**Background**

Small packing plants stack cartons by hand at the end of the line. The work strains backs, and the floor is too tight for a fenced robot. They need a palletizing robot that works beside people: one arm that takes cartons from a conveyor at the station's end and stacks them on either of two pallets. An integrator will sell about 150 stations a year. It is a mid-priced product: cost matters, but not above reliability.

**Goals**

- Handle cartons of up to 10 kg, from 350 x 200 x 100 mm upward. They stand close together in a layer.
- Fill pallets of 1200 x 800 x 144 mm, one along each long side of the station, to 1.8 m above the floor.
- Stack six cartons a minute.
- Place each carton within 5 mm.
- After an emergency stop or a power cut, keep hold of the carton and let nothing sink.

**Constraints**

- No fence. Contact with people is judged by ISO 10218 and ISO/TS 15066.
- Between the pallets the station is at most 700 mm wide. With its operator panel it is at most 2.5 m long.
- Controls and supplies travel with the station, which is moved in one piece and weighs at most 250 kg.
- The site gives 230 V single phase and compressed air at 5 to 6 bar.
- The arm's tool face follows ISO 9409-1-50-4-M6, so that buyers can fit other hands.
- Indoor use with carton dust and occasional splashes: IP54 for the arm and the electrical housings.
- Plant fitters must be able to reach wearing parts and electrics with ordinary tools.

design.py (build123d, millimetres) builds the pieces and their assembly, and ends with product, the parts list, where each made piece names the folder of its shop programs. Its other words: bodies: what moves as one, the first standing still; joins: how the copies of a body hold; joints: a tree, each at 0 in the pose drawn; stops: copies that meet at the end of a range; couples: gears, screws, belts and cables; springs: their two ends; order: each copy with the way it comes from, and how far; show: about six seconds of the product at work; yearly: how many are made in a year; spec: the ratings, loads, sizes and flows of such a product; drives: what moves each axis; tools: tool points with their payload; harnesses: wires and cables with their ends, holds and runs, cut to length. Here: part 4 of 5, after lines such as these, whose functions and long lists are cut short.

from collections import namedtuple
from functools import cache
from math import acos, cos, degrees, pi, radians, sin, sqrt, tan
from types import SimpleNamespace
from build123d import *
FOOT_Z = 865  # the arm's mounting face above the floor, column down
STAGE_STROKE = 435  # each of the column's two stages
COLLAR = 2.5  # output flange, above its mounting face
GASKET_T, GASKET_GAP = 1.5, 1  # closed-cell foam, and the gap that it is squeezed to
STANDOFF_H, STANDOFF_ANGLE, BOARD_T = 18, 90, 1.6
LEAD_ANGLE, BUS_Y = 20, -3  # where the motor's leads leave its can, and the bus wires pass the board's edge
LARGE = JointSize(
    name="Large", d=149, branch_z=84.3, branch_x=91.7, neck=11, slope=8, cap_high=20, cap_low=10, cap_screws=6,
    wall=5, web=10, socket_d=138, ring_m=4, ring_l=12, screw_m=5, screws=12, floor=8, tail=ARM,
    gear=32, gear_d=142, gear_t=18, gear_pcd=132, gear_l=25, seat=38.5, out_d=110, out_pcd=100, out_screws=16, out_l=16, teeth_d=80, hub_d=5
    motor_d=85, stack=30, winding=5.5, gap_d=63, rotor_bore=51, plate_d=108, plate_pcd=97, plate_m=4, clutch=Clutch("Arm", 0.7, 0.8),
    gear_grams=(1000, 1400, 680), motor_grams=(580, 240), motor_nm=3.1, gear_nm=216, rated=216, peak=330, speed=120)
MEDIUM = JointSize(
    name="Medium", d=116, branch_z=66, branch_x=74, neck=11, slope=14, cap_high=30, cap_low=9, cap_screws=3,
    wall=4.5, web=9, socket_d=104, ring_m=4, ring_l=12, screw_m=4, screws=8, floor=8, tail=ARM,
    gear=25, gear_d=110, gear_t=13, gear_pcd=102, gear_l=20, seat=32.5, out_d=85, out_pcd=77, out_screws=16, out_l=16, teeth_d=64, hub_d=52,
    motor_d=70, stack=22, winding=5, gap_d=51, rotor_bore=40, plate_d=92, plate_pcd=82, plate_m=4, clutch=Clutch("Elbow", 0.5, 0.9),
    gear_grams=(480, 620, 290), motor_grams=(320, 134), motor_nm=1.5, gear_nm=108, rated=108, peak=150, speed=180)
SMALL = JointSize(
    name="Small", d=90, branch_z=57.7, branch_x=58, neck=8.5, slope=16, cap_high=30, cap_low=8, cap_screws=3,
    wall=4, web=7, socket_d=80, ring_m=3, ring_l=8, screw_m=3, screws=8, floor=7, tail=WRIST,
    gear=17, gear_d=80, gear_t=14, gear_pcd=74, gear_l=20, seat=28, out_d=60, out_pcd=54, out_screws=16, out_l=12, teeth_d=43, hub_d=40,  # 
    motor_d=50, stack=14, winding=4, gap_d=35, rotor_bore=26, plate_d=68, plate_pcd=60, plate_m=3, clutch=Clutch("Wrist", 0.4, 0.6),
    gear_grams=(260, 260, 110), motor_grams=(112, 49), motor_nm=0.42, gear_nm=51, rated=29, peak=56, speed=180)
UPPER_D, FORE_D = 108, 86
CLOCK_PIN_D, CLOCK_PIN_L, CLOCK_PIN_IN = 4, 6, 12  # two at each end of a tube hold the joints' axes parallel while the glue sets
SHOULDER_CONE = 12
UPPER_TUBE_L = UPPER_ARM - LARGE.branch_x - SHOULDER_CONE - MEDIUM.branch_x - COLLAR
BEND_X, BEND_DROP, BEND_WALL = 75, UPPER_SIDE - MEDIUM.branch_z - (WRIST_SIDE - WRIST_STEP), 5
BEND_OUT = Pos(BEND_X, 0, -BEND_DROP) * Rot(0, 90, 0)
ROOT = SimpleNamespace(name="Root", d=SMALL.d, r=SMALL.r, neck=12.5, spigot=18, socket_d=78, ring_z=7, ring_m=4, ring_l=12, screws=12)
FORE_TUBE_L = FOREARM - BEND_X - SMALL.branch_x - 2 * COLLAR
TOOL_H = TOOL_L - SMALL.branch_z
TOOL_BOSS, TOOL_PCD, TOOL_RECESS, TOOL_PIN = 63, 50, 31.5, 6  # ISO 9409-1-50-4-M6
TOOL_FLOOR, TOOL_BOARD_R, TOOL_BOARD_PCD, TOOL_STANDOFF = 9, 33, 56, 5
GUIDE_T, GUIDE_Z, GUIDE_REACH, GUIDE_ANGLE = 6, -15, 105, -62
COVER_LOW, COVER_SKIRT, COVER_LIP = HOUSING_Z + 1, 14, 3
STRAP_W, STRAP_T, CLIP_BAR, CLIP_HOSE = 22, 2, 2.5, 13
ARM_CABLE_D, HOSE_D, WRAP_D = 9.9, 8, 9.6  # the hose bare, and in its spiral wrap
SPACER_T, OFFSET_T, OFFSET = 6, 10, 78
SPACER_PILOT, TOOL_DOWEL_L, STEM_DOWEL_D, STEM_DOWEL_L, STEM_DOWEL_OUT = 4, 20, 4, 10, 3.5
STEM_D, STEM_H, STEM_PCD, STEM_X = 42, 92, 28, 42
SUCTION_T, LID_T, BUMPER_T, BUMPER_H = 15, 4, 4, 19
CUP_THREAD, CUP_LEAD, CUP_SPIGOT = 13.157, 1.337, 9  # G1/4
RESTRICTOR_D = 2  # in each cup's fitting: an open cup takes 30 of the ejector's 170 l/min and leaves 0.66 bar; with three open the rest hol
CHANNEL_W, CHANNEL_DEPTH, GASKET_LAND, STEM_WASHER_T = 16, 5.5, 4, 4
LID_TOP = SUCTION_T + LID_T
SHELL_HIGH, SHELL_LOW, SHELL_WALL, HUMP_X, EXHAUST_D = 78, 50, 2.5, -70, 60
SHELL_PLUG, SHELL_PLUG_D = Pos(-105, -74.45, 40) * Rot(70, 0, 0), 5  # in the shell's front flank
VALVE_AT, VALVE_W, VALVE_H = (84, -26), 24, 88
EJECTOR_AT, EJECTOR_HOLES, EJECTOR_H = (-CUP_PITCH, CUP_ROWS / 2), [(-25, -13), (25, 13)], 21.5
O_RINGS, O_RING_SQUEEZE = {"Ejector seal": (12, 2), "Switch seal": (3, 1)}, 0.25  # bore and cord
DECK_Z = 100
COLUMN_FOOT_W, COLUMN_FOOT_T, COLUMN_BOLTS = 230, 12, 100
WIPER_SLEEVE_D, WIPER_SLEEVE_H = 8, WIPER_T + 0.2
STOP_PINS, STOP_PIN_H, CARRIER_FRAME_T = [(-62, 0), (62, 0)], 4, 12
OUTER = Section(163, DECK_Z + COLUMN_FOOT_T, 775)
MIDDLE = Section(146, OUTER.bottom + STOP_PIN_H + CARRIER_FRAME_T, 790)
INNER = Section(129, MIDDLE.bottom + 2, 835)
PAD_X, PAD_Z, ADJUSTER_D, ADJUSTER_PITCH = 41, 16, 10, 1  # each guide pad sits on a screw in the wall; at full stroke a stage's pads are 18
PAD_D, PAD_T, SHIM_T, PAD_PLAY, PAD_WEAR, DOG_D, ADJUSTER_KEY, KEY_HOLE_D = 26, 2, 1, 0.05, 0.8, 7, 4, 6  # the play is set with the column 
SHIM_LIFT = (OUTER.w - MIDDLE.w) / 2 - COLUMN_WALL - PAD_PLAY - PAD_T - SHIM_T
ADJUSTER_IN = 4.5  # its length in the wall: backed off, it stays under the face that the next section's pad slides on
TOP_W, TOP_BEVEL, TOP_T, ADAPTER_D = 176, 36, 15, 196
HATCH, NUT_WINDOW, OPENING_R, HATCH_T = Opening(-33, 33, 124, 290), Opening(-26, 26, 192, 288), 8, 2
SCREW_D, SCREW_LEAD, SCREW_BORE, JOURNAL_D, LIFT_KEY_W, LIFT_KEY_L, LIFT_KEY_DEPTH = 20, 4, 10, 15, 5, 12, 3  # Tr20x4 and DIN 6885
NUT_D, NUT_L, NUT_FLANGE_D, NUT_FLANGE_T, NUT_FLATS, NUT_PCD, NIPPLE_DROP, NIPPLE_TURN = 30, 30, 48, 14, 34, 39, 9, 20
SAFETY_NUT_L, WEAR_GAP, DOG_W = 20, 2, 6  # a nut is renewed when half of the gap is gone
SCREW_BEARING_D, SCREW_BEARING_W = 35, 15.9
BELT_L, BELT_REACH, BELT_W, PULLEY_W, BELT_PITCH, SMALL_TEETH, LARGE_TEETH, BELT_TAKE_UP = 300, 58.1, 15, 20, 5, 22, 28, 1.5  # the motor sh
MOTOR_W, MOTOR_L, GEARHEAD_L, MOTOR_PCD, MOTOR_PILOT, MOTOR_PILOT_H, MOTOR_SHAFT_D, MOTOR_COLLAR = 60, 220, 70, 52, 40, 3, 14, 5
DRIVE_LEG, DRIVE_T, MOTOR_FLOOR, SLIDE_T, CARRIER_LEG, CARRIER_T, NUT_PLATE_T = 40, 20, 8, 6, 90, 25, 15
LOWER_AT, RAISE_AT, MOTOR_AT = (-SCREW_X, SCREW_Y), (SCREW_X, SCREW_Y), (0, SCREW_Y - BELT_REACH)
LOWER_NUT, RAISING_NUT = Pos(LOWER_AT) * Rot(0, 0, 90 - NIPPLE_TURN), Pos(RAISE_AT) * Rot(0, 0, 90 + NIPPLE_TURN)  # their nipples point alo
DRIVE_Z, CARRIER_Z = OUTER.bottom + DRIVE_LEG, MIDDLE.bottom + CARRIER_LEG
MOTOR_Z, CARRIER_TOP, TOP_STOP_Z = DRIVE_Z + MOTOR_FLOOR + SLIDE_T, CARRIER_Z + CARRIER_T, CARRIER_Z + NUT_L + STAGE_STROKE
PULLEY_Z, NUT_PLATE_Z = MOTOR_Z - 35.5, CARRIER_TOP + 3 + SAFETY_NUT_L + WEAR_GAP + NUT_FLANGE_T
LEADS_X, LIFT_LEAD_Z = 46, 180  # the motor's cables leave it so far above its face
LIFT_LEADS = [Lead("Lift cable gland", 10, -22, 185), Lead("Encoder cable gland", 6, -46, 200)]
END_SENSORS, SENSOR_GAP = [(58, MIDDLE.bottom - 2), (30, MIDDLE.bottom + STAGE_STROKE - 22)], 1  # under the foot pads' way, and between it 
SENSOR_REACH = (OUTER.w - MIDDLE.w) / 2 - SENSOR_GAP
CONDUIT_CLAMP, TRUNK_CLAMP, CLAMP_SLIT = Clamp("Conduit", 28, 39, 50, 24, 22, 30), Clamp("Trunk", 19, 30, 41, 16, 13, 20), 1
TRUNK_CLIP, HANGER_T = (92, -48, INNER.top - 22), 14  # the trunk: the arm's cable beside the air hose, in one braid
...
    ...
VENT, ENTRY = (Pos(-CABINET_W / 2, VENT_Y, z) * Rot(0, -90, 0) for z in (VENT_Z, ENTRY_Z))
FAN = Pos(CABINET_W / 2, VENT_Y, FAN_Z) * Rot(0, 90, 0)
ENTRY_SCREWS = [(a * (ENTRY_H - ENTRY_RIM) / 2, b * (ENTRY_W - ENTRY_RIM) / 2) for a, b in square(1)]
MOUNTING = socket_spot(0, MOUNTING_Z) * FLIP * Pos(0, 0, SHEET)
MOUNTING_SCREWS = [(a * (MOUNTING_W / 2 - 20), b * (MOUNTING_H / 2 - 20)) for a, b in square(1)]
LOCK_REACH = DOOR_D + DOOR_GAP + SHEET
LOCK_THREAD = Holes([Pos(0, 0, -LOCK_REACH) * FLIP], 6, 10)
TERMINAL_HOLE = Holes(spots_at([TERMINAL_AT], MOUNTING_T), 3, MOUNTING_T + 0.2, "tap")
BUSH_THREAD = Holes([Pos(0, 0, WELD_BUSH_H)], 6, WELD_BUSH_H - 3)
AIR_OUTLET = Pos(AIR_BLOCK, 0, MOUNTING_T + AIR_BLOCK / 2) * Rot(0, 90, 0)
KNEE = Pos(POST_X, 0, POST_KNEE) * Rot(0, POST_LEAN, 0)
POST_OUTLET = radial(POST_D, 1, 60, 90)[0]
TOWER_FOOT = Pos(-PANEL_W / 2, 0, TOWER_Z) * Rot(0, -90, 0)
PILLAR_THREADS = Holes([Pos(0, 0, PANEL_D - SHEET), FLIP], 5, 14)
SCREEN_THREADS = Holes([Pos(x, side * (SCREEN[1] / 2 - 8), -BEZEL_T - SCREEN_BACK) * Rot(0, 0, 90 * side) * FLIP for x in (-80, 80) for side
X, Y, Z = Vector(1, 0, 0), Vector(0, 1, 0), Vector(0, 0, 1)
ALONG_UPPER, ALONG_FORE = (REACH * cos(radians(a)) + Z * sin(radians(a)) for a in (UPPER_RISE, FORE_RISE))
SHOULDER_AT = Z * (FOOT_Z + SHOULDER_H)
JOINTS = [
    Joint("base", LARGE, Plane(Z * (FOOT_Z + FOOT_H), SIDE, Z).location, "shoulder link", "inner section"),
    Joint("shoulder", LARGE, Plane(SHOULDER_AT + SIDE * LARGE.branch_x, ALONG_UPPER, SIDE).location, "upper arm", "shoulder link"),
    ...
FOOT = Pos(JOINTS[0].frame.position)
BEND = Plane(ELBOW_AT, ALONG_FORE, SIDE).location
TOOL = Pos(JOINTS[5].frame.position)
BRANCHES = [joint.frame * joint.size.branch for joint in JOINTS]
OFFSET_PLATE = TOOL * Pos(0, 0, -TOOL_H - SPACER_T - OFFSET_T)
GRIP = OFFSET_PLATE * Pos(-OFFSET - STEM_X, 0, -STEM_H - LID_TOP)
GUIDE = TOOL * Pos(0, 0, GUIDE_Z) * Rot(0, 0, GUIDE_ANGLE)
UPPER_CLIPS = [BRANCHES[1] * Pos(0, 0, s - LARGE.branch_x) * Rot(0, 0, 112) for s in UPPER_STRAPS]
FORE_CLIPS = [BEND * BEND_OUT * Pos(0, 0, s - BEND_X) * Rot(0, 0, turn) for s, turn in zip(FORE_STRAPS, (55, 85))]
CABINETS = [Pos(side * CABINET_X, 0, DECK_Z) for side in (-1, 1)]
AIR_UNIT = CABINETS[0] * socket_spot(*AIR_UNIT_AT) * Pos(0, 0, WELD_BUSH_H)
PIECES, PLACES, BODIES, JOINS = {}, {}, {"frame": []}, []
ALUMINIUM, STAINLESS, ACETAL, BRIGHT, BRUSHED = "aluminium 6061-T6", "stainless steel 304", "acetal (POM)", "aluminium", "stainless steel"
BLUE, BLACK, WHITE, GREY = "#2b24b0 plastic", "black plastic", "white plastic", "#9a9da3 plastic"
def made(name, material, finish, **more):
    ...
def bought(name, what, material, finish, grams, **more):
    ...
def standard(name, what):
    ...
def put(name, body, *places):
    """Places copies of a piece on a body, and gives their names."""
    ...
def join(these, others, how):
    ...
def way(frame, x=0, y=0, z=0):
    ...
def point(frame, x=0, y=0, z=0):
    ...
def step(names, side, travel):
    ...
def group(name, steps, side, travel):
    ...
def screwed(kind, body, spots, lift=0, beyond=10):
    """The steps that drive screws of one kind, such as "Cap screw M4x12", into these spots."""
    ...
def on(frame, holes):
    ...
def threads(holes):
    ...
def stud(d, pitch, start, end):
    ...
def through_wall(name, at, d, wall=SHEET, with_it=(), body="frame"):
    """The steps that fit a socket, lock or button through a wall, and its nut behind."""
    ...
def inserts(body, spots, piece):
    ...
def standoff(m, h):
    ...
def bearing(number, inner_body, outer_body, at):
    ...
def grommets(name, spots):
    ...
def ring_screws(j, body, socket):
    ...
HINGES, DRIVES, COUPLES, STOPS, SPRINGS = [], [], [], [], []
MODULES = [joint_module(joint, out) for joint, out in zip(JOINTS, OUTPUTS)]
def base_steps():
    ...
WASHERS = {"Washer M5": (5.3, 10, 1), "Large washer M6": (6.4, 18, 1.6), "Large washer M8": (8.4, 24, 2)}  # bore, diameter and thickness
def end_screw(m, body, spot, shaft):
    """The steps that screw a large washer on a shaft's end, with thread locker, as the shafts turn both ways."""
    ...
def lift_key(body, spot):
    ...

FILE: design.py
def lift_steps():
    """The drive, the carrier and the inner section, built on the bench."""
    mid, top = "middle section", "inner section"
    servo = "servo motor 48 V, 400 W, 1.27 N m, 3000 rpm, with planetary gearbox 5 to 1, 24 V brake and RS-422 encoder"
    lower_set = "lead screw Tr20x4 with machined ends, bronze flange nut and safety nut"
    upper_set = "hollow lead screw Tr20x4 with bronze flange nut, safety nut, hexagon drive shaft and its sleeve"

    def seated(body, shaft, holder, plate, at):
        rings = bearing(3202, body, holder, at)
        return step(join(rings[0], shaft, "glue") + join(rings[1], plate, "glue"), Z, 45)  # retaining compound; shoulders carry the load

    def pulley(name, teeth, bore, body, at, key, shaft):
        wheel = put(bought(name, f"timing pulley HTD 5M, {teeth} teeth, {BELT_W} wide, bore {bore} with keyway", "aluminium", BRIGHT, 2.7 * teeth), body, at)
        return [lift_key(body, at * key), step(wheel, -Z, 45), *end_screw(6, body, at * FLIP, shaft)]

    def nuts(name, unit, body, at, plate_t):
        working = put(bought(f"{name} nut", unit, "bronze", "bronze", 230, threads=threads(NUT_THREADS) + threads(NIPPLE_THREAD)), body, at)
        safety = put(bought(f"{name} safety nut", unit, "bronze", "bronze", 70), body, at * Pos(0, 0, -NUT_FLANGE_T - WEAR_GAP))
        nipple = put(bought("Grease nipple", "grease nipple M6, DIN 71412 A, straight", "steel", "zinc steel", 3.1, threads=stud(6, 1, 0, -5.5)), body, *on(at, NIPPLE_THREAD))
        return [step(working + safety, -Z, 40), *screwed(f"Cap screw M4x{plate_t + 10}", body, nut_screws(plate_t, at)), step(nipple, way(at, x=1), 15)]

    rotor_at, lower_at, hexagon_at = (Pos(*at, PULLEY_Z) for at in (MOTOR_AT, LOWER_AT, RAISE_AT))
    plate_at, slide_at, clamps = Pos(0, 0, DRIVE_Z), Pos(0, 0, MOTOR_Z - SLIDE_T), spots_at(SLIDE_SCREWS, MOTOR_Z)
    plate, slide = put(made("Drive plate", ALUMINIUM, BRIGHT), "frame", plate_at), put(made("Motor slide", ALUMINIUM, BRIGHT), "frame", slide_at)
    motor = put(bought("Lift motor", servo, "steel and copper", "black paint", 2700, threads=threads(MOTOR_THREADS)), "frame", Pos(*MOTOR_AT, MOTOR_Z))
    shaft = put(bought("Lift motor shaft", servo, "steel", "bright steel", 110, threads=threads(END_THREAD)), "lift rotor", rotor_at)
    lower = put(bought("Lower screw", lower_set, "steel C45", "bright steel", 1070, threads=threads(END_THREAD) + threads(STOP_THREAD)), "lower screw", lower_at)
    hexagon = put(bought("Hexagon shaft", upper_set, "steel C45", "bright steel", 265, threads=threads(END_THREAD)), "hexagon shaft", hexagon_at)
    belt = put(bought("Lift belt", f"timing belt HTD {BELT_L}-5M-{BELT_W}", "rubber CR", "black rubber", 18), "frame", Pos(0, 0, PULLEY_Z + (PULLEY_W - BELT_W) / 2))
    drive = [{"put": plate}, seated("lower screw", lower, "frame", plate, lower_at * Pos(0, 0, LOWER_HUB)), seated("hexagon shaft", hexagon, "frame", plate, hexagon_at * Pos(0, 0, LOWER_HUB)),
             *group("lift motor", [{"put": slide}, step(motor + shaft, Z, 50), *screwed("Countersunk screw M5x12", "frame", on(slide_at, SLIDE_HOLES))], Z, 60),
             step(put(standard("Washer M5", "ISO7089 M5"), "frame", *clamps), Z, 20), *screwed("Cap screw M5x16", "frame", clamps, WASHERS["Washer M5"][2]), step(lower + hexagon, Z, 60),
             *pulley("Motor pulley", SMALL_TEETH, MOTOR_SHAFT_D, "lift rotor", rotor_at, MOTOR_KEY, shaft), *pulley("Screw pulley", LARGE_TEETH, JOURNAL_D, "lower screw", lower_at, LOWER_KEY, lower),
             *pulley("Screw pulley", LARGE_TEETH, JOURNAL_D, "hexagon shaft", hexagon_at, LOWER_KEY, hexagon),
             {"put": belt, "in_place": "wound"},  # slipped over the plain pulleys with the motor pushed in, then tensioned
             *screwed("Set screw M5x20", "frame", [plate_at * JACK], SLIDE_REAR + 20 - DRIVE_REAR, JACK_WAY),
             step(put(standoff(6, DRIVE_LEG), "frame", *spots_at(DRIVE_LEGS, DRIVE_Z, FLIP)), -Z, 20)]

    carrier_at, frame_at, raising_at = Pos(0, 0, CARRIER_Z), Pos(0, 0, MIDDLE.bottom - CARRIER_FRAME_T), Pos(*RAISE_AT, CARRIER_TOP - SCREW_BEARING_W)
    bar, frame = put(made("Carrier plate", ALUMINIUM, BRIGHT), mid, carrier_at), put(made("Carrier frame", ALUMINIUM, BRIGHT), mid, frame_at)
    raising = put(bought("Raising screw", upper_set, "steel C45", "bright steel", 720), "raising screw", raising_at)
    sleeve = put(bought("Sliding sleeve", upper_set, "bronze", "bronze", 210, threads=threads(SLEEVE_THREADS)), "raising screw", raising_at)
    carrier = [{"put": bar}, *nuts("Lower", lower_set, mid, carrier_at * LOWER_NUT, CARRIER_T), seated("raising screw", raising, mid, bar, raising_at), step(raising, Z, 50), step(sleeve, -Z, 30),
               *screwed("Set screw M5x8", "raising screw", on(raising_at, SLEEVE_THREADS), 8 - SLEEVE_THREADS.depth),
               step(put(standoff(6, CARRIER_LEG), mid, *spots_at(CARRIER_LEGS, CARRIER_Z, FLIP)), -Z, 20), step(frame, -Z, 20), *screwed("Button screw M6x25", mid, on(frame_at, CARRIER_FRAME_HOLES[1]))]

    nut_plate_at = Pos(0, 0, NUT_PLATE_Z)
    upper = [{"put": put(made("Nut plate", ALUMINIUM, BRIGHT), top, nut_plate_at)}, *nuts("Raising", upper_set, top, nut_plate_at * RAISING_NUT, NUT_PLATE_T),
             step(put(made("Inner section", "aluminium 6063-T6", BRIGHT), top, Pos()), Z, 200), *screwed("Countersunk screw M5x12", top, section_holes(INNER)[-1].spots), *pads(INNER, top)]

    HINGES[:0] = [{"name": "lift", "type": "slide", "on": "frame", "moves": mid, "at": [0, 0, MIDDLE.bottom], "axis": list(Z), "range": [0, STAGE_STROKE]},
                  {"name": "lift upper stage", "type": "slide", "on": mid, "moves": top, "at": [0, 0, INNER.bottom], "axis": list(Z), "range": [0, STAGE_STROKE]},
                  *[{"name": body, "type": "hinge", "on": holder, "moves": body, "at": point(at), "axis": list(Z)}
                    for body, holder, at in (("lift rotor", "frame", rotor_at), ("lower screw", "frame", lower_at), ("hexagon shaft", "frame", hexagon_at), ("raising screw", mid, raising_at))]]
    COUPLES.extend([  # the screws turn alike, so both stages rise together
        {"follows": "lower screw", "drive": "lift", "ratio": -360 / SCREW_LEAD, "between": lower + ["Lower nut-1"], "unit": True},
        {"follows": "lift rotor", "drive": "lower screw", "between": ["Motor pulley-1", "Screw pulley-1"], "belt": belt[0]},
        {"follows": "hexagon shaft", "drive": "lower screw", "between": ["Screw pulley-2", "Screw pulley-1"], "belt": belt[0]},
        {"follows": "raising screw", "drive": "hexagon shaft", "ratio": 1, "between": sleeve + hexagon, "unit": True},
        {"follows": "lift upper stage", "drive": "raising screw", "ratio": -SCREW_LEAD / 360, "between": ["Raising nut-1"] + raising, "unit": True}])
    DRIVES.insert(0, {"joint": "lift", "by": motor + shaft, "rated": 3500, "peak": 4500, "speed": 30, "brake": True})  # 7.5 N m at screws of 31% efficiency, the peak held by the driver's limit; the top has half the force and twice the speed
    STOPS.extend([{"joint": "lift", "at": 0, "between": frame + ["Stop pin-1"]}, {"joint": "lift", "at": STAGE_STROKE, "between": ["Lower nut-1", "Large washer M8-1"]}])
    return [*drive, *group("carrier", carrier, Z, 600), *end_screw(8, "lower screw", lower_at * STOP_THREAD.spots[0], lower), *group("inner section", upper, Z, 630)]  # each is wound down its screw


def pads(s, body):
    """The adjusters are backed off while the sections are nested, and then set with threadlocker."""
    adjuster = made("Pad adjuster", "stainless steel 303", BRUSHED, threads=stud(ADJUSTER_D, ADJUSTER_PITCH, SHIM_LIFT, -ADJUSTER_IN))
    stack = ((adjuster, 0), (made("Pad shim", "stainless spring steel 301", BRUSHED), SHIM_LIFT), (made("Guide pad", ACETAL, WHITE), SHIM_LIFT + SHIM_T))
    return [step(put(name, body, spot * Pos(0, 0, z)), way(spot, z=1), 12) for name, z in stack for spot in pad_spots(s)]


def clamp_inserts(c, body, eye, holder):
    return inserts(body, clamp_screws(c, eye, -CLAMP_SLIT / 2), holder)


def clamp_steps():
    """The caps go on once the trunk lies in its beds."""
    clamps = ((CONDUIT_CLAMP, "frame", CONDUIT_EYE), (TRUNK_CLAMP, "frame", FIXED_EYE), (TRUNK_CLAMP, "inner section", MOVING_EYE), (TRUNK_CLAMP, "inner section", FRONT_EYE))
    return [s for c, body, eye in clamps for s in (step(put(made(f"{c.name} clamp cap", "PA12", GREY if c is CONDUIT_CLAMP else BLACK), body, eye), way(eye, x=1), 20),
                                                   *screwed(f"Cap screw M4x{c.screw}", body, clamp_screws(c, eye, c.cap)))]


def column_steps():
    mid, top, foot_at = "middle section", "inner section", Pos(0, 0, DECK_Z)
    outer, middle = (put(made(name, "aluminium 6063-T6", BRIGHT), body, Pos()) for name, body in (("Outer section", "frame"), ("Middle section", mid)))
    foot = put(made("Column foot", ALUMINIUM, BRIGHT), "frame", foot_at)
    pins = join(put(standard("Stop pin", f"ISO2338 8x{COLUMN_FOOT_T + STOP_PIN_H}"), "frame", *spots_at(STOP_PINS, DECK_Z)), foot, "press")
    drive = [*lift_steps(), *group("middle section", [{"put": middle}, *pads(MIDDLE, mid)], Z, 720),
             *screwed("Button screw M6x25", mid, spots_at(ports(MIDDLE), MIDDLE.bottom - CARRIER_FRAME_T, FLIP)),
             *group("outer section", [{"put": outer}, *pads(OUTER, "frame")], Z, 740), *group("column foot", [{"put": foot}, step(pins, Z, 20)], -Z, 30),
             *screwed("Countersunk screw M6x30", "frame", on(foot_at, COLUMN_FOOT_HOLES[0])), *screwed("Countersunk screw M6x25", "frame", on(foot_at, COLUMN_FOOT_HOLES[1])),
             *[step(put(gland(lead.gland, f"{lead.d - 2} to {lead.d}"), "frame", Pos(LEADS_X, lead.down, DECK_Z) * FLIP * Rot(0, 0, 30)), -Z, 20) for lead in LIFT_LEADS],
             step(put(made("Hatch cover", "aluminium 5052-H32", BRIGHT), "frame", Plane.XZ.offset(-OUTER.w / 2 - HATCH_T).location), Y, 20),
             *screwed("Button screw M4x8", "frame", [rear_spot(*at) for at in HATCH_SCREWS], HATCH_T)]
    for name, s, body in (("Outer wiper", OUTER, "frame"), ("Middle wiper", MIDDLE, mid)):
        drive += [step(put(made(name, ACETAL, BLACK), body, Pos(0, 0, s.top)), Z, 80),
                  step(put(bought("Wiper sleeve", f"spacer sleeve {WIPER_SLEEVE_D} x 6.2 x {WIPER_SLEEVE_H}", STAINLESS, BRUSHED, 0.6), body, *spots_at(ports(s), s.top)), Z, 20), *screwed("Button screw M6x16", body, spots_at(ports(s), s.top + WIPER_SLEEVE_H))]
    top_at, adapter_at = Pos(0, 0, INNER.top), Pos(0, 0, INNER.top + TOP_T)
    adapter = put(made("Arm adapter", ALUMINIUM, BRIGHT), top, adapter_at)
    sensor = bought("End sensor", "inductive sensor M8, 24 V, 2 mm on all metals, with nut", "brass", "nickel", 12, threads=stud(8, 1, 0, -SENSOR_REACH))
    hanger, bracket = put(made("Cable hanger", "PA12", BLACK), top, top_at), put(made("Conduit bracket", "PA12", GREY), "frame", Pos())
    head = [{"put": put(made("Top plate", ALUMINIUM, BRIGHT), top, top_at)}, step(hanger, -Z, 20), *clamp_inserts(TRUNK_CLAMP, top, MOVING_EYE, hanger), *clamp_inserts(TRUNK_CLAMP, top, FRONT_EYE, hanger),
            *screwed("Cap screw M5x25", top, spots_at(HANGER_SCREWS, INNER.top - HANGER_T, FLIP))]
    drive += [step(put(sensor, "frame", *[rear_spot(*at) for at in END_SENSORS]), Y, 20),
              *group("column head", head, Z, 50), *screwed("Countersunk screw M6x30", top, on(top_at, TOP_HOLES[0])),
              step(adapter, Z, 20), *screwed("Countersunk screw M8x30", top, on(adapter_at, ADAPTER_HOLES[0])),
              step(join(put(standard("Foot dowel", "ISO2338 8x20"), top, *[s * Pos(0, 0, -12) for s in on(adapter_at, ADAPTER_HOLES[2])]), adapter, "press"), Z, 25),
              step(bracket, -Y, 20), *screwed("Countersunk screw M5x12", "frame", EYE_SCREWS, 7),
              *clamp_inserts(CONDUIT_CLAMP, "frame", CONDUIT_EYE, bracket), *clamp_inserts(TRUNK_CLAMP, "frame", FIXED_EYE, bracket)]
    return [*group("column", drive, Z, 50),
            *[{"put": s["put"], "path": [[0, 0, 30], [2 * x, 0, 0]]} for x, y in COLUMN_SCREWS for s in screwed("Cap screw M6x20", "frame", [Pos(x, y, OUTER.bottom)])]]


def slot_cover_steps():
    """The halves close round the lift's cables from both sides."""
    halves = put(made("Slot cover", ACETAL, BLACK), "frame", Pos(LEADS_X, 0, DECK_Z), Pos(LEADS_X, 0, DECK_Z + SLOT_COVER_T) * Rot(0, 180, 0))
    return [step(halves[:1], X, 10), step(halves[1:], -X, 10), *screwed("Button screw M5x10", "frame", on(Pos(0, 0, DECK_Z - DECK_T), DECK_HOLES[1]), SLOT_COVER_T)]


def gland(name, cable):
    return bought(name, f"cable gland M16 x 1.5, short thread, for {cable} mm", "brass", "nickel", 22, threads=stud(16, 1.5, 0, -5))


def arm_steps():
    def mounted(k, side):
        return group(f"{JOINTS[k].name} joint", MODULES[k].steps, side, 40)

    def tube(name, body, ends, start, end, rise, holes):
        pipe, spots = put(made(name, ALUMINIUM, BRIGHT), body, start * Pos(0, 0, rise)), on(start * Pos(0, 0, rise), holes)
        sleeves = [step(join(put(made(piece, ALUMINIUM, BRIGHT), body, at), pipe, "glue"), way(at, z=-1), 45) for piece, at in zip(ends, (start, end))]
        pins = join(put(standard("Clocking pin", f"ISO2338 {CLOCK_PIN_D}x{CLOCK_PIN_L}"), body, *[spot * FLIP for spot in spots]), pipe, "press")
        return group(name.lower(), [{"put": pipe}, *sleeves, *[step([pin], way(spot, z=1), 12) for pin, spot in zip(pins, spots)]], way(start, z=1), 30)

    top, fore = "inner section", BEND * BEND_OUT
    floor = TOOL * Pos(0, 0, TOOL_FLOOR - TOOL_H)
    socket = bought("Tool socket", "panel socket M8, 8 pins, with leads", "brass", "nickel", 8, threads=stud(8, 1, 0, -5))
    flange = [{"put": put(made("Tool flange", ALUMINIUM, BRIGHT), "hand", TOOL)}, step(put(socket, "hand", TOOL * TOOL_SOCKET), way(TOOL_SOCKET, z=1), 20),
              step(put(standoff(3, TOOL_STANDOFF), "hand", *on(TOOL, TOOL_FLANGE_HOLES[2])), Z, 40),
              step(put(made("Tool board", "FR4", "green"), "hand", floor * Pos(0, 0, TOOL_STANDOFF)), Z, 40),
              *screwed("Cap screw M3x5", "hand", on(TOOL, TOOL_FLANGE_HOLES[2]), TOOL_STANDOFF + BOARD_T),
              step(put(made("Hose guide", ALUMINIUM, BRIGHT), "hand", GUIDE), Z, 40), *screwed("Set screw M4x6", "hand", on(GUIDE, GUIDE_HOLES), -2)]
    join(["Root sleeve-1"], ["Elbow bend-1"], "glue")
    return [
        step(put(made("Foot", ALUMINIUM, BRIGHT), top, FOOT), Z, 30), *screwed("Cap screw M8x20", top, on(FOOT, FOOT_HOLES[0])),
        step(put(gland("Arm cable gland", "8 to 10"), top, FOOT * FOOT_GLAND), way(FOOT_GLAND, z=1), 20),
        *screwed("Cap screw M4x10", top, [Pos(0, 0, FOOT_Z) * ARM_EARTH], LUG_T),
        *mounted(0, MODULES[0].back), *ring_screws(LARGE, top, FOOT),
        *mounted(1, MODULES[1].back), *ring_screws(LARGE, "shoulder link", BRANCHES[0]),
        *tube("Upper arm tube", "upper arm", ("Shoulder sleeve", "Elbow sleeve"), BRANCHES[1], BRANCHES[2], SHOULDER_CONE, arm_tube_holes(UPPER_D, UPPER_TUBE_L)), *ring_screws(LARGE, "upper arm", BRANCHES[1]),
        *mounted(2, ALONG_UPPER), *ring_screws(MEDIUM, "upper arm", BRANCHES[2]),
        step(put(made("Elbow bend", "aluminium A356", "#c9c9c6 paint"), "forearm", BEND), MODULES[2].front, 30), *ring_screws(MEDIUM, "forearm", BEND),
        *tube("Forearm tube", "forearm", ("Root sleeve", "Forearm sleeve"), fore, BRANCHES[3], COLLAR, arm_tube_holes(FORE_D, FORE_TUBE_L)), *ring_screws(ROOT, "forearm", fore),
        *mounted(3, ALONG_FORE), *ring_screws(SMALL, "forearm", BRANCHES[3]),
        *mounted(4, MODULES[3].front), *ring_screws(SMALL, "wrist link 1", BRANCHES[4]),
        *mounted(5, MODULES[4].front), *ring_screws(SMALL, "wrist link 2", BRANCHES[5]),
        *group("tool flange", flange, -Z, 30), *ring_screws(SMALL, "hand", TOOL),
        *[s for module in MODULES[1:] for s in module.closing]]


def dress_steps():
    steps = []
    for name, k in (("Elbow cover", 2), ("Wrist cover", 5)):
        cover = put(made(name, "foam", BLUE), JOINTS[k].housing, JOINTS[k].frame * Pos(0, 0, COVER_LOW + COVER_SKIRT))
        steps.append(step(join(cover, MODULES[k].housing, "glue"), MODULES[k].back, 150))  # on adhesive hook-and-loop patches, so that it comes off for the cap
    for name, body, tube, clips in (("Upper arm", "upper arm", "Upper arm tube-1", UPPER_CLIPS), ("Forearm", "forearm", "Forearm tube-1", FORE_CLIPS)):
        for at in clips:
            clip = put(made(f"{name} hose clip", "PA12", BLUE), body, at)
            strap = put(bought(f"{name} strap", f"hook-and-loop strap 22 wide, {name.lower()}", "fabric", "black rubber", 12), body, at)
            steps += [step(clip, way(at, x=1), 20), {"put": join(strap, [tube, *clip], "tie"), "in_place": "wound"}]
    return steps


def gripper_steps():
    def fit(name, x=0, y=0, z=0):
        return put(name, "hand", GRIP * Pos(x, y, z))

    valve = "solenoid valve 5/2, spring return, with vacuum switch, 24 V, 2 W"  # without power it feeds the ejector; powered, it blows the carton off through the switch's port
    cup = bought("Suction cup", f"bellows suction cup 54 mm, 1.5 folds, G1/4 male with {RESTRICTOR_D} mm flow restrictor, 75 N", "rubber NBR", "#1f5c48 plastic", 28, threads=stud(CUP_THREAD, CUP_LEAD, 0, CUP_SPIGOT))
    shell = fit(made("Gripper shell", "ABS", WHITE), z=LID_TOP)
    spacer = put(made("Tool spacer", ALUMINIUM, BRIGHT), "hand", OFFSET_PLATE * Pos(0, 0, OFFSET_T))
    dowel = join(put(standard("Tool dowel", f"ISO2338 {TOOL_PIN}x{TOOL_DOWEL_L}"), "hand", OFFSET_PLATE * Pos(TOOL_PCD / 2, 0, 2)), spacer, "press")
    stem = fit(made("Gripper stem", ALUMINIUM, BRIGHT), STEM_X, 0, LID_TOP)
    pins = join(put(standard("Stem dowel", f"ISO2338 {STEM_DOWEL_D}x{STEM_DOWEL_L}"), "hand", *[s * Pos(0, 0, STEM_DOWEL_OUT) * FLIP for s in on(GRIP * Pos(STEM_X, 0, LID_TOP), STEM_HOLES[2])]), stem, "press")
    body = [{"put": fit(made("Suction plate", ACETAL, BLACK))}, step(fit(made("Channel gasket", "foam", "black rubber"), z=SUCTION_T - GASKET_GAP), Z, 20),
            step(fit(made("Channel lid", "aluminium 5052-H32", BRIGHT), z=SUCTION_T), Z, 20),
            *screwed("Cap screw M4x16", "hand", [GRIP * s for s in spots_at(LID_SCREWS, LID_TOP)]),
            *group("gripper stem", [{"put": stem}, step(pins[:2], Z, 15), step(pins[2:], -Z, 15)], Z, 20), step(fit(made("Stem washer", "aluminium 5052-H32", BRIGHT), STEM_X, 0, -STEM_WASHER_T), -Z, 20),
            *screwed("Cap screw M5x30", "hand", [GRIP * s for s in spots_at(STEM_SCREWS, -STEM_WASHER_T, FLIP)]),
            *[step(fit(standard(name, f"ORING {bore}x{cord}"), *at, LID_TOP + (1 - O_RING_SQUEEZE) * cord / 2), Z, 20) for (name, (bore, cord)), at in zip(O_RINGS.items(), (EJECTOR_AT, SWITCH_AT))],
            step(fit(bought("Ejector", "multi-stage vacuum ejector with non-return valve and silencer, 5 bar, 170 l/min", "PA6", "dark grey plastic", 70), *EJECTOR_AT, LID_TOP), Z, 20),
            *screwed("Cap screw M3x25", "hand", [GRIP * s for s in spots_at(EJECTOR_SCREWS, LID_TOP + EJECTOR_H)]),
            step(fit(bought("Valve body", valve, "aluminium", BRIGHT, 80), *VALVE_AT, LID_TOP) + fit(bought("Valve coil", valve, "copper, potted", BLACK, 30), *VALVE_AT, LID_TOP + VALVE_H - 20), Z, 20),
            *screwed("Cap screw M3x8", "hand", [GRIP * s for s in spots_at(VALVE_SCREWS, LID_TOP + 5)]),
            *group("gripper shell", [{"put": shell}, *inserts("hand", [GRIP * s for s in spots_at(SHELL_SCREWS, LID_TOP, FLIP)], shell)], Z, 110),
            step(join(put(bought("Shell plug", f"blanking plug for a {SHELL_PLUG_D} mm hole", "TPE", GREY, 0.2), "hand", GRIP * Pos(0, 0, LID_TOP) * SHELL_PLUG), shell, "snap"), way(SHELL_PLUG, z=1), 10),
            step(join(fit(made("Exhaust cap", "PA12", BLACK), HUMP_X, 0, LID_TOP + SHELL_HIGH), shell, "glue"), Z, 20),
            step(fit(made("Bumper", "PA12", BLACK)), -Z, 40), *screwed("Cap screw M4x30", "hand", [GRIP * s for s in spots_at(SHELL_SCREWS, -2, FLIP)]),
            step(put(cup, "hand", *[GRIP * s for s in spots_at(CUPS, 0)]), -Z, 20)]
    return [*group("tool spacer", [{"put": spacer}, step(dowel, Z, 25)], -Z, 20), step(put(made("Offset plate", ALUMINIUM, BRIGHT), "hand", OFFSET_PLATE), -Z, 20),
            *screwed("Cap screw M6x25", "hand", [OFFSET_PLATE * s for s in circle_of(TOOL_PCD, 4, 0, 45, FLIP)]),
            *group("gripper", body, -Z, 30), *screwed("Countersunk screw M5x20", "hand", on(OFFSET_PLATE, OFFSET_HOLES[1]))]  # from above, beside the wrist


def earth_stud(body, wall, at):
    """The steps that weld a stud on, and that screw its nut down on a ring terminal."""
    name = join(put(bought("Earth stud", "weld stud M6 with contact shoulder", STAINLESS, BRUSHED, 4, threads=stud(6, 1, STUD_BASE, 11)), body, at), wall, "weld")
    nut = put(standard("Earth nut", "ISO4032 M6"), body, at * Pos(0, 0, STUD_BASE + LUG_T))
    return step(name, way(at, z=1), 15), step(nut, way(at, z=1), 15)


def weld_bushes(wall, frame, places):
    name = bought("Weld bush", f"stud-welding bush M6, 12 x {WELD_BUSH_H}", STAINLESS, BRUSHED, 11, threads=threads(BUSH_THREAD))
    return step(join(put(name, "frame", *[frame * s for s in spots_at(places, 0)]), wall, "weld"), way(frame, z=1), 20)


SOCKETS = {"Mains socket": "panel inlet M23 power, 6 pins, 630 V, 28 A, to 4 mm2, earth first", "M23 socket": "panel socket M23, 12 pins",
           "Hybrid socket": "panel socket M23 hybrid, 12 pins: 3 and earth for 28 A, to 4 mm2, 8 for signals",
           "M12 socket": "panel socket M12, 4 pins", "Screened socket": "panel socket M12, 8 pins, screened"}
SOCKET_ROWS = [["Mains socket", "M12 socket", "M12 socket", "M12 socket", "Hybrid socket", "Hybrid socket", "Screened socket"],  # mains, two pallet sensors, carton sensor, arm, link, conveyor
               ["Hybrid socket", "M12 socket", "M12 socket", "M12 socket", "M23 socket", "Hybrid socket", "Screened socket"]]  # lift motor, two end sensors, network, panel, link, lift encoder

def cabinet_steps(k):
    at, side, leaf = CABINETS[k], (1, -1)[k], ("left door", "right door")[k]  # side: that of its locks
    shell = put(made("Cabinet shell", STAINLESS, BRUSHED), "frame", at)
    floor, roof = put(made("Cabinet floor", STAINLESS, BRUSHED), "frame", at), put(made("Cabinet roof", STAINLESS, BRUSHED), "frame", at * Pos(0, 0, CABINET_H - SHEET))
    sills = put(made("Cabinet sill", STAINLESS, BRUSHED), "frame", *[at * Pos(0, CABINET_FRONT, z) * Rot(-90, 0, 0) for z in ((CABINET_LIP + SHEET) / 2, CABINET_H - (CABINET_LIP + SHEET) / 2)])
    join(floor + roof + sills, shell, "weld")
    JOINS.extend([sill, plate, "weld"] for sill, plate in zip(sills, floor + roof))
    front = at * Plane((0, -CABINET_D / 2, DOOR_LOW + DOOR_H / 2), X * side, Y).location
    door = put(made("Cabinet door", STAINLESS, BRUSHED), leaf, front)
    studs, nuts = zip(earth_stud("frame", floor, at * Pos(-120, 60, SHEET) * Rot(0, 0, 90 + 90 * side)), earth_stud("frame", floor, at * Pos(-120 * side, -40, SHEET) * Rot(0, 0, -90)),
                      earth_stud(leaf, door, front * Pos(-170, 30 * side, SHEET) * Rot(0, 0, 90 * side)))
    hinge, pins = "weld-on hinge 50 mm", [front * Plane((-CABINET_W / 2 - HINGE_OUT, y, DOOR_D + DOOR_GAP / 2), -X, -Y).location for y in (-HINGE_Z, HINGE_Z)]
    leaves = [join(put(bought(name, hinge, STAINLESS, BRUSHED, grams), body, *pins), wall, "weld") for name, grams, body, wall in (("Fixed hinge leaf", 20, "frame", shell), ("Door hinge leaf", 11, leaf, door))]
    lock, fitted, locks = "quarter-turn cabinet lock, double bit", [], {f"{leaf} lock {n}": front * Pos(LOCK_X, y) for n, y in enumerate((-LOCK_Z, LOCK_Z), 1)}
    HINGES.append({"name": leaf, "type": "hinge", "on": "frame", "moves": leaf, "at": point(pins[0]), "axis": list(Z * -side), "range": [0, (211, 203)[k]], "after": dict.fromkeys(locks, 90), "holds_by": "hand"})
    for name, spot in locks.items():
        spindle = put(bought("Lock spindle", lock, "zinc", "chrome", 18, threads=threads(LOCK_THREAD)), name, spot * FLIP)
        fitted += [*through_wall(bought("Door lock", lock, "zinc", "chrome", 45), spot * FLIP, 22, with_it=spindle, body=leaf),
                   step(put(bought("Lock tongue", lock, "steel", "zinc steel", 18), name, spot * Pos(0, 0, LOCK_REACH)), Y, 10), *screwed("Cap screw M6x10", name, [spot], LOCK_REACH + 3)]
        HINGES.append({"name": name, "type": "hinge", "on": leaf, "moves": name, "at": point(spot), "axis": list(Y), "range": [0, 90], "holds_by": fitted[-4]["put"]})
    gasket = put(made("Door gasket", "foam", "black rubber"), "frame", front * Pos(0, 0, DOOR_D + DOOR_GAP - DOOR_GASKET_T))
    vent = put(bought("Vent", "snap-in outlet filter 150 x 150, IP54", "ABS", "#d8d8d4 plastic", 180), "frame", at * VENT)
    fan = put(bought("Filter fan", "snap-in filter fan 150 x 150, IP54, 24 V, 5 W, 55 m3/h", "ABS", "#d8d8d4 plastic", 450), "frame", at * FAN)
    welded = [{"put": floor}, *studs[:2], step(shell, Z, 20), weld_bushes(shell, at * MOUNTING, MOUNTING_SCREWS), step(sills, -Y, 20), step(roof, Z, 20)]
    inside = [*screwed("Cap screw M6x10", "frame", [at * s for s in spots_at(CABINET_BOLTS, SHEET)]), *nuts[:2]]
    plate_at, entry, air = at * MOUNTING * Pos(0, 0, WELD_BUSH_H), [at * ENTRY * s for s in spots_at(ENTRY_SCREWS, 0)], []
    weld_nut = bought("Weld nut", "hexagon weld nut DIN 929 M5", STAINLESS, BRUSHED, 2, threads=[{**stud(5, PITCH[5], 0, WELD_NUT_H)[0], "male": False}])
    welded.append(step(join(put(weld_nut, "frame", *[s * Pos(0, 0, -SHEET) * FLIP for s in entry]), shell, "weld"), X, 15))
    if k == 0:
        unit = bought("Air service unit", "air service unit G1/4: plug DN 7.2, lockable shut-off and dump valve, filter-regulator with gauge, set to 5 bar", "aluminium and PC", "dark grey plastic", 520)
        welded.append(weld_bushes(shell, at * socket_spot(*AIR_UNIT_AT), AIR_UNIT_HOLES))
        air = [step(put(unit, "frame", AIR_UNIT), Y, 20), *screwed("Cap screw M6x10", "frame", [AIR_UNIT * s for s in spots_at(AIR_UNIT_HOLES, MOUNTING_T)])]
    return [*group(f"cabinet {k + 1}", [*welded, step(join(fan, shell, "snap"), X, 60)], Z, 30),
            *[{"put": s["put"], "path": [[0, 0, 45], [0, -320, 0]]} for s in inside],
            step(join(vent, shell, "snap"), -X, 30), *air,
            *[s for (x, z, d), name in zip(CABINET_SOCKETS, SOCKET_ROWS[k]) for s in through_wall(bought(name, SOCKETS[name], "brass", "nickel", d * d / 8), at * socket_spot(x, z), d)],
            step(put(made("Mounting plate", "galvanised steel DX51D", "zinc steel"), "frame", plate_at), -Y, 300),
            *screwed("Cap screw M6x10", "frame", [plate_at * s for s in spots_at(MOUNTING_SCREWS, MOUNTING_T)]),
            step(put(bought("Terminal block", "screw terminal block, 2 poles, 2.5 mm2", "PA6", GREY, 8), "frame", *on(plate_at, TERMINAL_HOLE)), -Y, 20),
            *screwed("Cap screw M3x8", "frame", on(plate_at, TERMINAL_HOLE), TERMINAL_FLOOR),
            {"group": leaf, "steps": [{"put": door}, studs[2], nuts[2], *fitted]},
            {"put": [f"@{leaf}"], "path": [[-20 * side, 0, 0], [0, -40, 0]]},  # put on unlocked, and locked while its hinges are welded
            step(leaves[0] + leaves[1], X * -side, 20), {"put": join(gasket, shell, "glue"), "in_place": "opened"},  # stuck on with the door open, once the welds are cold
            step(put(bought("Entry plate", f"membrane cable entry plate {ENTRY_W} x {ENTRY_H}, IP65", "PA6", BLACK, 170), "frame", at * ENTRY), -X, 20),
            *screwed("Button screw M5x16", "frame", entry, ENTRY_T)]


def panel_steps():
    flange = put(made("Post flange", STAINLESS, BRUSHED), "frame", Pos(POST_X, 0, DECK_Z))
    post = join(put(made("Post", STAINLESS, BRUSHED), "frame", Pos(POST_X, 0, DECK_Z + POST_FLANGE_T)), flange, "weld")
    neck = join(put(made("Post neck", STAINLESS, BRUSHED), "frame", KNEE), post, "weld")
    box = join(put(made("Panel box", STAINLESS, BRUSHED), "frame", PANEL), neck, "weld")
    stiffener = join(put(made("Panel stiffener", STAINLESS, BRUSHED), "frame", PANEL * Pos(0, 0, SHEET)), box, "weld")
    face, out, corner = PANEL * Pos(0, 0, PANEL_D + BEZEL_T), way(PANEL, z=1), PANEL_PILLARS
    pillars = put(bought("Panel pillar", "hexagon spacer M5 x 110", "aluminium", BRIGHT, 24, threads=threads(PILLAR_THREADS)), "frame", *[PANEL * s for s in spots_at(corner, SHEET)])
    bezel = put(made("Panel bezel", "HDPE", BLUE), "frame", PANEL * Pos(0, 0, PANEL_D))
    gasket = put(made("Panel gasket", "foam", "black rubber"), "frame", PANEL * Pos(0, 0, PANEL_D - DOOR_GASKET_T))
    panel, claws = "touch panel 12 inch, 24 V, with claws", on(face * Pos(SCREEN_X, 0), SCREEN_THREADS)
    screen = [step(put(bought("Touch panel", panel, "aluminium and glass", BLACK, 1900, threads=threads(SCREEN_THREADS)), "frame", face * Pos(SCREEN_X, 0)), out, 60),
              step(put(bought("Screen claw", panel, "steel", "zinc steel", 16), "frame", *claws), way(PANEL, z=-1), 20), *screwed("Cap screw M4x8", "frame", claws, 3)]
    button = bought("Stop button", "emergency stop button 22 mm, two normally closed contacts", "PA6", "#c0281e plastic", 50)
    tower, lamps = "signal tower 24 V, three lamps, on a swivel foot", []
    at = Pos((PANEL * TOWER_FOOT * Pos(0, 0, SWIVEL_H)).position + Z * SWIVEL_NECK)
    for name, finish, d, h in TOWER_MODULES:
        lamps += put(bought(name, tower, "PC", finish, 60), "frame", at)
        at = at * Pos(0, 0, h)
    return [*group("post", [{"put": flange}, step(post, Z, 20), step(neck, Z, 20), step(box, out, 20), step(stiffener, out, 130)], Z, 30),
            *grommets("Post grommet", [Pos(POST_X, 0, DECK_Z + POST_FLANGE_T) * POST_OUTLET]),
            *[{"put": s["put"], "path": [[0, 0, 30], [0, 10 * y, 0]]} for x, y in POST_SCREWS for s in screwed("Cap screw M6x16", "frame", [Pos(x, y, DECK_Z + POST_FLANGE_T)])],
            *through_wall(bought("Tower swivel", tower, "PA6", BLACK, 130), PANEL * TOWER_FOOT, 20, with_it=lamps),
            step(pillars, out, 130), *screwed("Cap screw M5x12", "frame", [PANEL * s for s in spots_at(corner, 0, FLIP)]),
            step(gasket, out, 15), *group("bezel", [{"put": bezel}, *screen, *through_wall(button, face * Pos(*STOP_AT), 22, STOP_WALL)], out, 60),
            *screwed("Button screw M5x40", "frame", [face * s for s in spots_at(corner, 0)])]


TOWER_MODULES = [("Tower stem", BRIGHT, 22, 72), ("Tower base", BLACK, TOWER_D, 32), ("Green lamp", "#7fd8b0 plastic", TOWER_D, LAMP_H),
                 ("Amber lamp", "#e8912a plastic", TOWER_D, LAMP_H), ("Red lamp", "#c0281e plastic", TOWER_D, LAMP_H)]
ORDER = [*base_steps(), *column_steps(), *slot_cover_steps(), *arm_steps(), *gripper_steps(), *dress_steps(), *cabinet_steps(0), *cabinet_steps(1), *panel_steps(),
         *clamp_steps(), *MODULES[0].closing]  # the base joint is closed once the arm's cable is plugged in

# ================================================================ wiring
# The controller, the supplies with their breakers, the braking resistor and the lift's driver stand on the cabinets' mounting plates and are left out: each cable ends
# at a cabinet's socket. The mains isolator is on the conveyor's switch box.
#   230 V       left cabinet, mains inlet; its earth goes to a stud, on to the door, and through the link cable to the right cabinet's stud and door
#   48 V, 25 A  (37 A for 4 s; shoulder and elbow at rated torque and full speed draw 23 A) left cabinet, hybrid M23: arm cable, then from board to board through the six
#               hollow shafts: three wires of AWG18 a pole as far as the elbow, one to wrist 1, each behind a 10 A fuse; AWG20 behind each wrist's 6.3 A fuse,
#               AWG26 to the tool board behind a 1 A fuse
#               each drive board: a MOSFET bridge for its motor (12 A, wrists 4 A; twice that for seconds), both encoders on the board, and a switch for
#               its brake solenoid (48 V and 0.5 A for 50 ms, then pulses with a mean of 10 V)
#   24 V, 0.6 A tool board: tool socket, valve and vacuum switch
#   48 V, 10 A  link cable, then right cabinet, hybrid M23: lift motor and its 24 V brake; its encoder has a screened cable of twisted pairs to itself
#   24 V, 2 A   cabinets, M12 and M23: pallet sensors, lift end sensors, touch panel, signal tower; both fans
#   5 bar       service unit behind the left cabinet: hose beside the arm cable, along the arm to the valve, on to the ejector
# Every hybrid socket has power on pins 1 to 3, earth on 4 and signals on 5 to 12.
# The stop button's two contacts reach the controller's safety relay through the link cable, for a stop of category 1: the drives brake to rest, and after 0.5 s the relay
# cuts the 48 V and the lift's brake and puts the 1 ohm braking resistor across the bus. A power cut ends the same way, and motors that still turn feed the resistor.
# Only under 14 V, which is under 40% of top speed, does each board's 12 V converter shut itself off, and with it the solenoid's switch, so that springs set the brake pins.
# The air is not cut, and the valve is open without power: the carton stays on the cups.
HARNESSES, RAIL_AMPS = [], 25
BUS_COLOURS = {"+48V": "red", "GND": "black", "BUS_A": "white", "BUS_B": "blue"}
BUS, ARM_BUS = list(BUS_COLOURS), ["+48V"] * 3 + ["GND"] * 3 + ["BUS_A", "BUS_B"]  # the pins of the bus plugs on the wrists' boards, and on the arm's
ARM_FUSED = ["FUSED_1", "FUSED_2", "FUSED_3", *ARM_BUS[3:]]
HYBRID_PINS = {"+48V": "1", "GND": "2", "PE": "4", "BUS_A": "5", "BUS_B": "6", "STOP_1": "7", "STOP_1_BACK": "8", "STOP_2": "9", "STOP_2_BACK": "10", "+24V": "11", "0V": "12"}


def harness(name, ends, runs, holds=None, **more):
    HARNESSES.append({"name": name, "ends": ends, "holds": holds or {}, "runs": runs, **more})


def end(copy, by, frame, **more):
    """A wire's end at a frame's origin; it leaves along z."""
    return {"on": copy, "by": by, "at": point(frame), "out": way(frame, z=1), "row": way(frame, y=1), **more}


def plug(board, ref):
    return {"board": board, "ref": ref, "fitted_in_place": True, "keyed": "by the lead's length"}


def place_of(copy):
    name, number = copy.rsplit("-", 1)
    return PLACES[name][int(number) - 1]


def cabinet_plug(copy, by, turned=None):
    """Thick cables leave in angled plugs, which keeps them off the rear pallet's place."""
    return end(copy, by, place_of(copy) * Pos(0, 0, 22 if by.startswith("M23") else 14), keyed="coded insert", fitted_in_place=True, **({"exit": list(turned)} if turned else {}))


def tie(on_copy, at, normal, along, d, name="Tie mount", body="frame"):
    """A cable tie on an adhesive mount, round a bundle of this diameter."""
    seat = Plane(at, along, normal).location
    mount = join(put(bought(name, f"adhesive {name.lower()} 20 x 20, for a cable tie", "PA6", BLACK, 1), body, seat), [on_copy], "glue")
    ORDER.insert(2 if body == "frame" else ORDER.index(MODULES[1].closing[0]), step(mount, normal, 15))  # on the bare deck, or once the arm stands
    return {"tie": mount[0], "at": point(seat, z=TIE_MOUNT_H + d / 2 + 0.2), "along": list(along)}


def points(frame, *places):
    return [point(frame, *p) for p in places]


def down_the_shaft(k):
    """From a board's J1 over into the cable tube, and out at the mounting face."""
    j = JOINTS[k].size
    return points(JOINTS[k].frame, (-12, 0, j.board_z + 24) if j is SMALL else (-16, 0, j.board_z + 28), (0, 0, j.tube_top + 5), (0, 0, j.tube_top / 2), (0, 0, -j.floor))


def into_the_branch(k):
    """From a board's J2 over its flat edge to the middle of the branch."""
    j = JOINTS[k].size
    edge = j.tail.board_flat
    over = (edge - 4, BUS_Y, j.board_z + 24) if j is SMALL else (edge - 10, -24, j.board_z + 28)
    return points(JOINTS[k].frame, over, (edge + (5 if j is SMALL else 7), BUS_Y, j.board_z), (j.branch_x - 10, 0, j.branch_z + 1))


def sleeve_tie(copy, bundle_r, *sizes):
    at = place_of(copy) * tie_bridge(*sizes)
    return {"tie": copy, "at": point(at, z=-bundle_r), "along": way(at, x=1)}


def bus_wires(first, second, power, amps, signal="AWG22", ends="ab"):
    """Wire for wire between two plugs, each given as the nets of its pins; None is a way left empty."""
    used = [[(f"{side}.{n}", net) for n, net in enumerate(pins, 1) if net] for side, pins in zip(ends, (first, second))]
    return [[net if net == other else f"{net}>{other}", a, b, f"{signal if 'BUS' in net else power} silicone {BUS_COLOURS.get(net, 'red')}", 0.05 if "BUS" in net else amps]
            for (a, net), (b, other) in zip(*used)]


def bus(name, a, b, via, after, wires, **holds):
    harness(name, {"a": a, "b": b}, [{"via": ["a", *via, "b"], "cover": "twisted"}], holds, after=after, wires=wires)


def arm_wiring():
    j1, j2 = ([plug(module.board, ref) for module in MODULES] for ref in ("J1", "J2"))
    heavy, light = "AWG18 silicone", "AWG22 silicone"
    bus("Base to shoulder", j2[0], j1[1], [320, *into_the_branch(0), *down_the_shaft(1)[::-1]], "@shoulder joint", bus_wires(ARM_BUS, ARM_FUSED, "AWG18", 8.4))
    # the long wires are tied into their tubes on the bench
    bus("Upper arm", {**j2[1], "after": "@upper arm tube"}, {**j2[2], "after": "@elbow joint"}, [180, *into_the_branch(1)[:2], "near", 385, "far", 150, *into_the_branch(2)[1::-1]], "Clocking pin-4",
        bus_wires(ARM_BUS, ARM_BUS, "AWG18", 7), near=sleeve_tie("Shoulder sleeve-1", 4.2, LARGE, UPPER_D, SHOULDER_CONE), far=sleeve_tie("Elbow sleeve-1", 4.2, MEDIUM, UPPER_D, COLLAR))
    bus("Forearm", {**j1[2], "after": "@forearm tube"}, {**j2[3], "after": "@wrist 1 joint"}, [310, *down_the_shaft(2), point(BEND, 25, 0, 20 - BEND_DROP), "near", 390, "far", 105, *into_the_branch(3)[1::-1]], "Clocking pin-8",
        bus_wires([None, None, "FUSED_3", "GND", None, None, "BUS_A", "BUS_B"], BUS, "AWG18", 9), near=sleeve_tie("Root sleeve-1", 3, ROOT, FORE_D, COLLAR), far=sleeve_tie("Forearm sleeve-1", 3, SMALL, FORE_D, COLLAR))
    for k in (3, 4):  # these short wires need their whole length to twist in
        bus(f"Wrist {k - 2} to wrist {k - 1}", j1[k], j2[k + 1], [205, *down_the_shaft(k), *into_the_branch(k + 1)[::-1]], f"@wrist {k - 1} joint", bus_wires(["FUSED", *BUS[1:]], BUS, "AWG20", 6))
    bus("Wrist 3 to tool", plug(MODULES[5].board, "J5"), plug("Tool board-1", "J1"), [170, point(JOINTS[5].frame, 0, -12, SMALL.board_z + 22), *down_the_shaft(5)[1:]], "@wrist 3 joint",
        bus_wires(["TOOL", *BUS[1:]], BUS, "AWG26", 0.4, "AWG26"))
    for joint, module in zip(JOINTS, MODULES):
        j, name = joint.size, f"{joint.name.capitalize()} motor"
        window = joint.frame * radial(j.motor_d - 4.4, 1, j.stack_top + 3, LEAD_ANGLE)[0]
        harness(name, {"m": end(module.stator, "lead", window, pitch=2.5), "b": {"board": module.board, "ref": "J3", "by": "screw", "out": way(joint.frame, x=1)}},
                [{"via": ["m", 66 if j is LARGE else 57, point(window, 1, 0, (j.plate_d - j.motor_d) / 2 + 8), point(joint.frame, max(j.plate_d / 2 + 2, j.tail.board_flat + 8), 16, j.board_z - 2), "b"], "dressed": True}], after=module.wedge,
                wires=[[net, f"m.{n}", f"b.{n}", f"{light if j is SMALL else heavy} {colour}", 4 if j is SMALL else 12] for n, (net, colour) in enumerate(zip("UVW", ("red", "white", "black")), 1)])


def trunk_wiring():
    """The arm's cable and the air hose, from the left cabinet up the column; the hose goes on to the gripper.

    Its slack for the joints' full turns lies in a loop behind each of the first two joints, and in two turns round the tool flange"""
    entry, behind = FOOT * FOOT_GLAND, X.rotate(Axis.Z, 30)
    eyes = {"bracket": ("Conduit clamp cap-1", CONDUIT_EYE), "fixed": ("Trunk clamp cap-1", FIXED_EYE), "moving": ("Trunk clamp cap-2", MOVING_EYE), "clip": ("Trunk clamp cap-3", FRONT_EYE)}
    clips = [(f"{name} hose clip-{n}", at * Pos(d / 2 + CLIP_HOSE, 0)) for name, d, row in (("Upper arm", UPPER_D, UPPER_CLIPS), ("Forearm", FORE_D, FORE_CLIPS)) for n, at in enumerate(row, 1)]
    earth = Pos(0, 0, FOOT_Z) * ARM_EARTH
    ends = {"cabinet": {**cabinet_plug("Hybrid socket-1", "M23 12", X), "after": "Hybrid socket-1", "amps": 28, "mm2": 4}, "air": end("Air service unit-1", "fitting", AIR_UNIT * AIR_OUTLET, after="Air service unit-1"),
            "board": {**plug(MODULES[0].board, "J1"), "after": "@base joint"}, "earth": {"on": "Arm adapter-1", "by": "ring M4", "at": point(earth), "out": way(earth, x=1), "row": list(Z)},
            **{kind: {"by": kind, "body": "inner section", "at": point(entry, z=z), "along": way(entry, z=-1)} for kind, z in (("strip", -10), ("splice", -30))},
            "valve": end("Valve body-1", "fitting", VALVE * Pos(0, -VALVE_W / 2, 58) * Rot(90, 0, 0), after="@gripper")}
    holds = {"deck": tie("Deck-1", (-132, 135, DECK_Z), Z, Y, CONDUIT_CLAMP.bore), **{name: {"by": cap, "at": point(at), "along": way(at, z=1), "after": cap} for name, (cap, at) in eyes.items()},
             "base": {**tie(MODULES[0].housing[0], SHOULDER_AT + behind * LARGE.r, behind, Z, WRAP_D, "Saddle tie mount", JOINTS[0].housing), "after": "Saddle tie mount-1"},
             "gland": {"by": "Arm cable gland-1", "at": point(entry, z=14), "along": way(entry, z=-1)},
             "guide": {"tie": "Hose guide-1", "at": point(GUIDE, GUIDE_REACH - 4, 0, GUIDE_T + WRAP_D / 2 + 0.2), "along": way(GUIDE, y=-1), "after": "@gripper"},
             **{f"c{n}": {"by": name, "at": point(at), "along": way(at, z=1), "after": name} for n, (name, at) in enumerate(clips, 1)}}
    coil = [point(TOOL * Rot(0, 0, -60 * k), 72 + 2.5 * k, 0, 8 - k) for k in range(1, 13)]
    runs = [["cabinet", 165, [-150, 200, 135], "deck"], ["air", 470, [-165, 195, 425], [-140, 230, 300], [-135, 245, 180], [-133, 205, 122], "deck"],
            {"via": ["deck", 840, [-128, 20, 135], [-122, -65, 195], [-92, -105, 245], [-32, -105, 287], [44, -105, 380], [80, -105, 544], "bracket"], "cover": "conduit 23"},
            {"via": ["bracket", 160, [76, -96, 760], [96, -68, 776], "fixed"], "cover": "braid"},
            {"via": ["fixed", 1220, [LOOP_X, LOOP_FIXED, 250], [LOOP_X, (LOOP_FIXED + LOOP_MOVING) / 2, 185], [LOOP_X, LOOP_MOVING, 250], "moving"], "cover": "braid"},
            {"via": ["moving", 214, [108, 80, 813], "clip"], "cover": "braid"},
            ["clip", 205, [108, -95, 824], [135, -80, 862], "gland"], ["gland", 24, "strip"], ["strip", 20, "splice"], ["splice", 242, *down_the_shaft(0)[::-1], "board"], ["strip", 75, "earth"],
            {"via": ["clip", 760, [108, -88, 850], [128, -55, 900], [150, 20, 890], [160, 100, 830], [125, 165, 790], [70, 135, 850], [72, 55, 920],
                     "base", 860, [65, 50, 1090], [0, 110, 1130], [-70, 170, 1050], [-130, 160, 980], [-150, 100, 1030], point(UPPER_CLIPS[0], LARGE.r + 12, 0, -70),
                     "c1", 288, "c2", 450, *points(JOINTS[2].frame, (90, -75, 15), (10, -75, -45), (-45, 10, -95)), "c3", 298,
                     "c4", 1540, *points(TOOL, (135, 85, 105), (110, 0, 25)), *coil, "guide"], "cover": "white spiral"},
            ["guide", 165, point(TOOL, -15, -100, -50), "valve"]]
    cores = [[net, HYBRID_PINS[net], str(n), *((f"{colour} 0.25 mm2", 0.05) if "BUS" in net else (colour, RAIL_AMPS))] for n, (net, colour) in enumerate(BUS_COLOURS.items(), 1)]
    tails = [[net, f"strip.{n}", f"splice.{n}", f"4 mm2 flex {BUS_COLOURS[net]}", RAIL_AMPS] for n, net in enumerate(BUS[:2], 1)]  # in the foot each power core is spliced to three wires
    tails += [[net, f"{'strip' if 'BUS' in source else 'splice'}.{BUS.index(source) + 1}", *rest] for source, (net, _, *rest) in zip(ARM_BUS, bus_wires(ARM_BUS, ARM_FUSED, "AWG18", 8.4, ends=("strip", "board")))]
    harness("Trunk", ends, runs, holds, after="Arm cable gland-1",  # it enters the foot while that is open
            wires=[*tails, ["PE", "strip.5", "earth.1", "1.5 mm2 flex green-yellow"]],
            cables=[{"kind": "2x4 robot cable with earth and a twisted pair, grey", "d": ARM_CABLE_D, "from": "cabinet", "to": "strip", "cores": [*cores, ["PE", HYBRID_PINS["PE"], "5", "green-yellow 1.5 mm2", 0]]},
                    {"kind": "blue PU hose 8x6", "d": HOSE_D, "from": "air", "to": "valve"}])


def gripper_wiring():
    nets, socket = list(enumerate((("+24V", "5", "grey"), ("GND", "8", "red"), ("VALVE", "7", "blue"), ("VACUUM", "4", "yellow")), 1)), TOOL * TOOL_SOCKET  # with their pins in the arm's M8 socket
    harness("Tool socket leads", {"s": end("Tool socket-1", "lead", socket * Pos(0, 0, -5) * FLIP, pitch=1.3), "b": plug("Tool board-1", "J2")}, [["s", 24, "b"]], after="Tool board-1",
            wires=[[net, f"s.{n}", f"b.{n}", f"AWG26 silicone {colour}", 0.2] for n, (net, pin, colour) in nets])
    harness("Valve lead", {"s": end("Tool socket-1", "M8 8", socket * Pos(0, 0, 12)), "v": end("Valve coil-1", "lead", VALVE * Pos(0, -VALVE_W / 2, VALVE_H - 10) * Rot(90, 0, 0))},
            [["s", 120, *points(VALVE, (-58, -25, 108), (-28, -42, 84)), "v"]],
            cables=[{"kind": "4x0.14 sensor cable, white", "d": 3.6, "from": "s", "to": "v", "cores": [[net, pin, str(n), colour, 0.2] for n, (net, pin, colour) in nets]}])
    harness("Ejector hose", {"v": end("Valve body-1", "fitting", VALVE * Pos(0, VALVE_W / 2, 18) * Rot(-90, 0, 0)), "e": end("Ejector-1", "fitting", GRIP * Pos(*EJECTOR_AT, LID_TOP) * Pos(35, 0, 12) * Rot(0, 90, 0))},
            [["v", 160, point(GRIP, 50, 38, LID_TOP + 15), "e"]], after="Valve body-1", cables=[{"kind": "blue PU hose 6x4", "d": 6, "from": "v", "to": "e"}])


def sensor_lead(name, sensor, socket, runs, holds):
    cores = [[net, pin, pin, colour, 0.05] for net, pin, colour in (("+24V", "1", "brown"), ("0V", "3", "blue"), ("SIGNAL", "4", "black"))]
    harness(name, {"s": sensor, "c": cabinet_plug(socket, "M12 4")}, runs, holds, cables=[{"kind": "3x0.25 sensor cable", "d": 4, "from": "s", "to": "c", "cores": cores}])
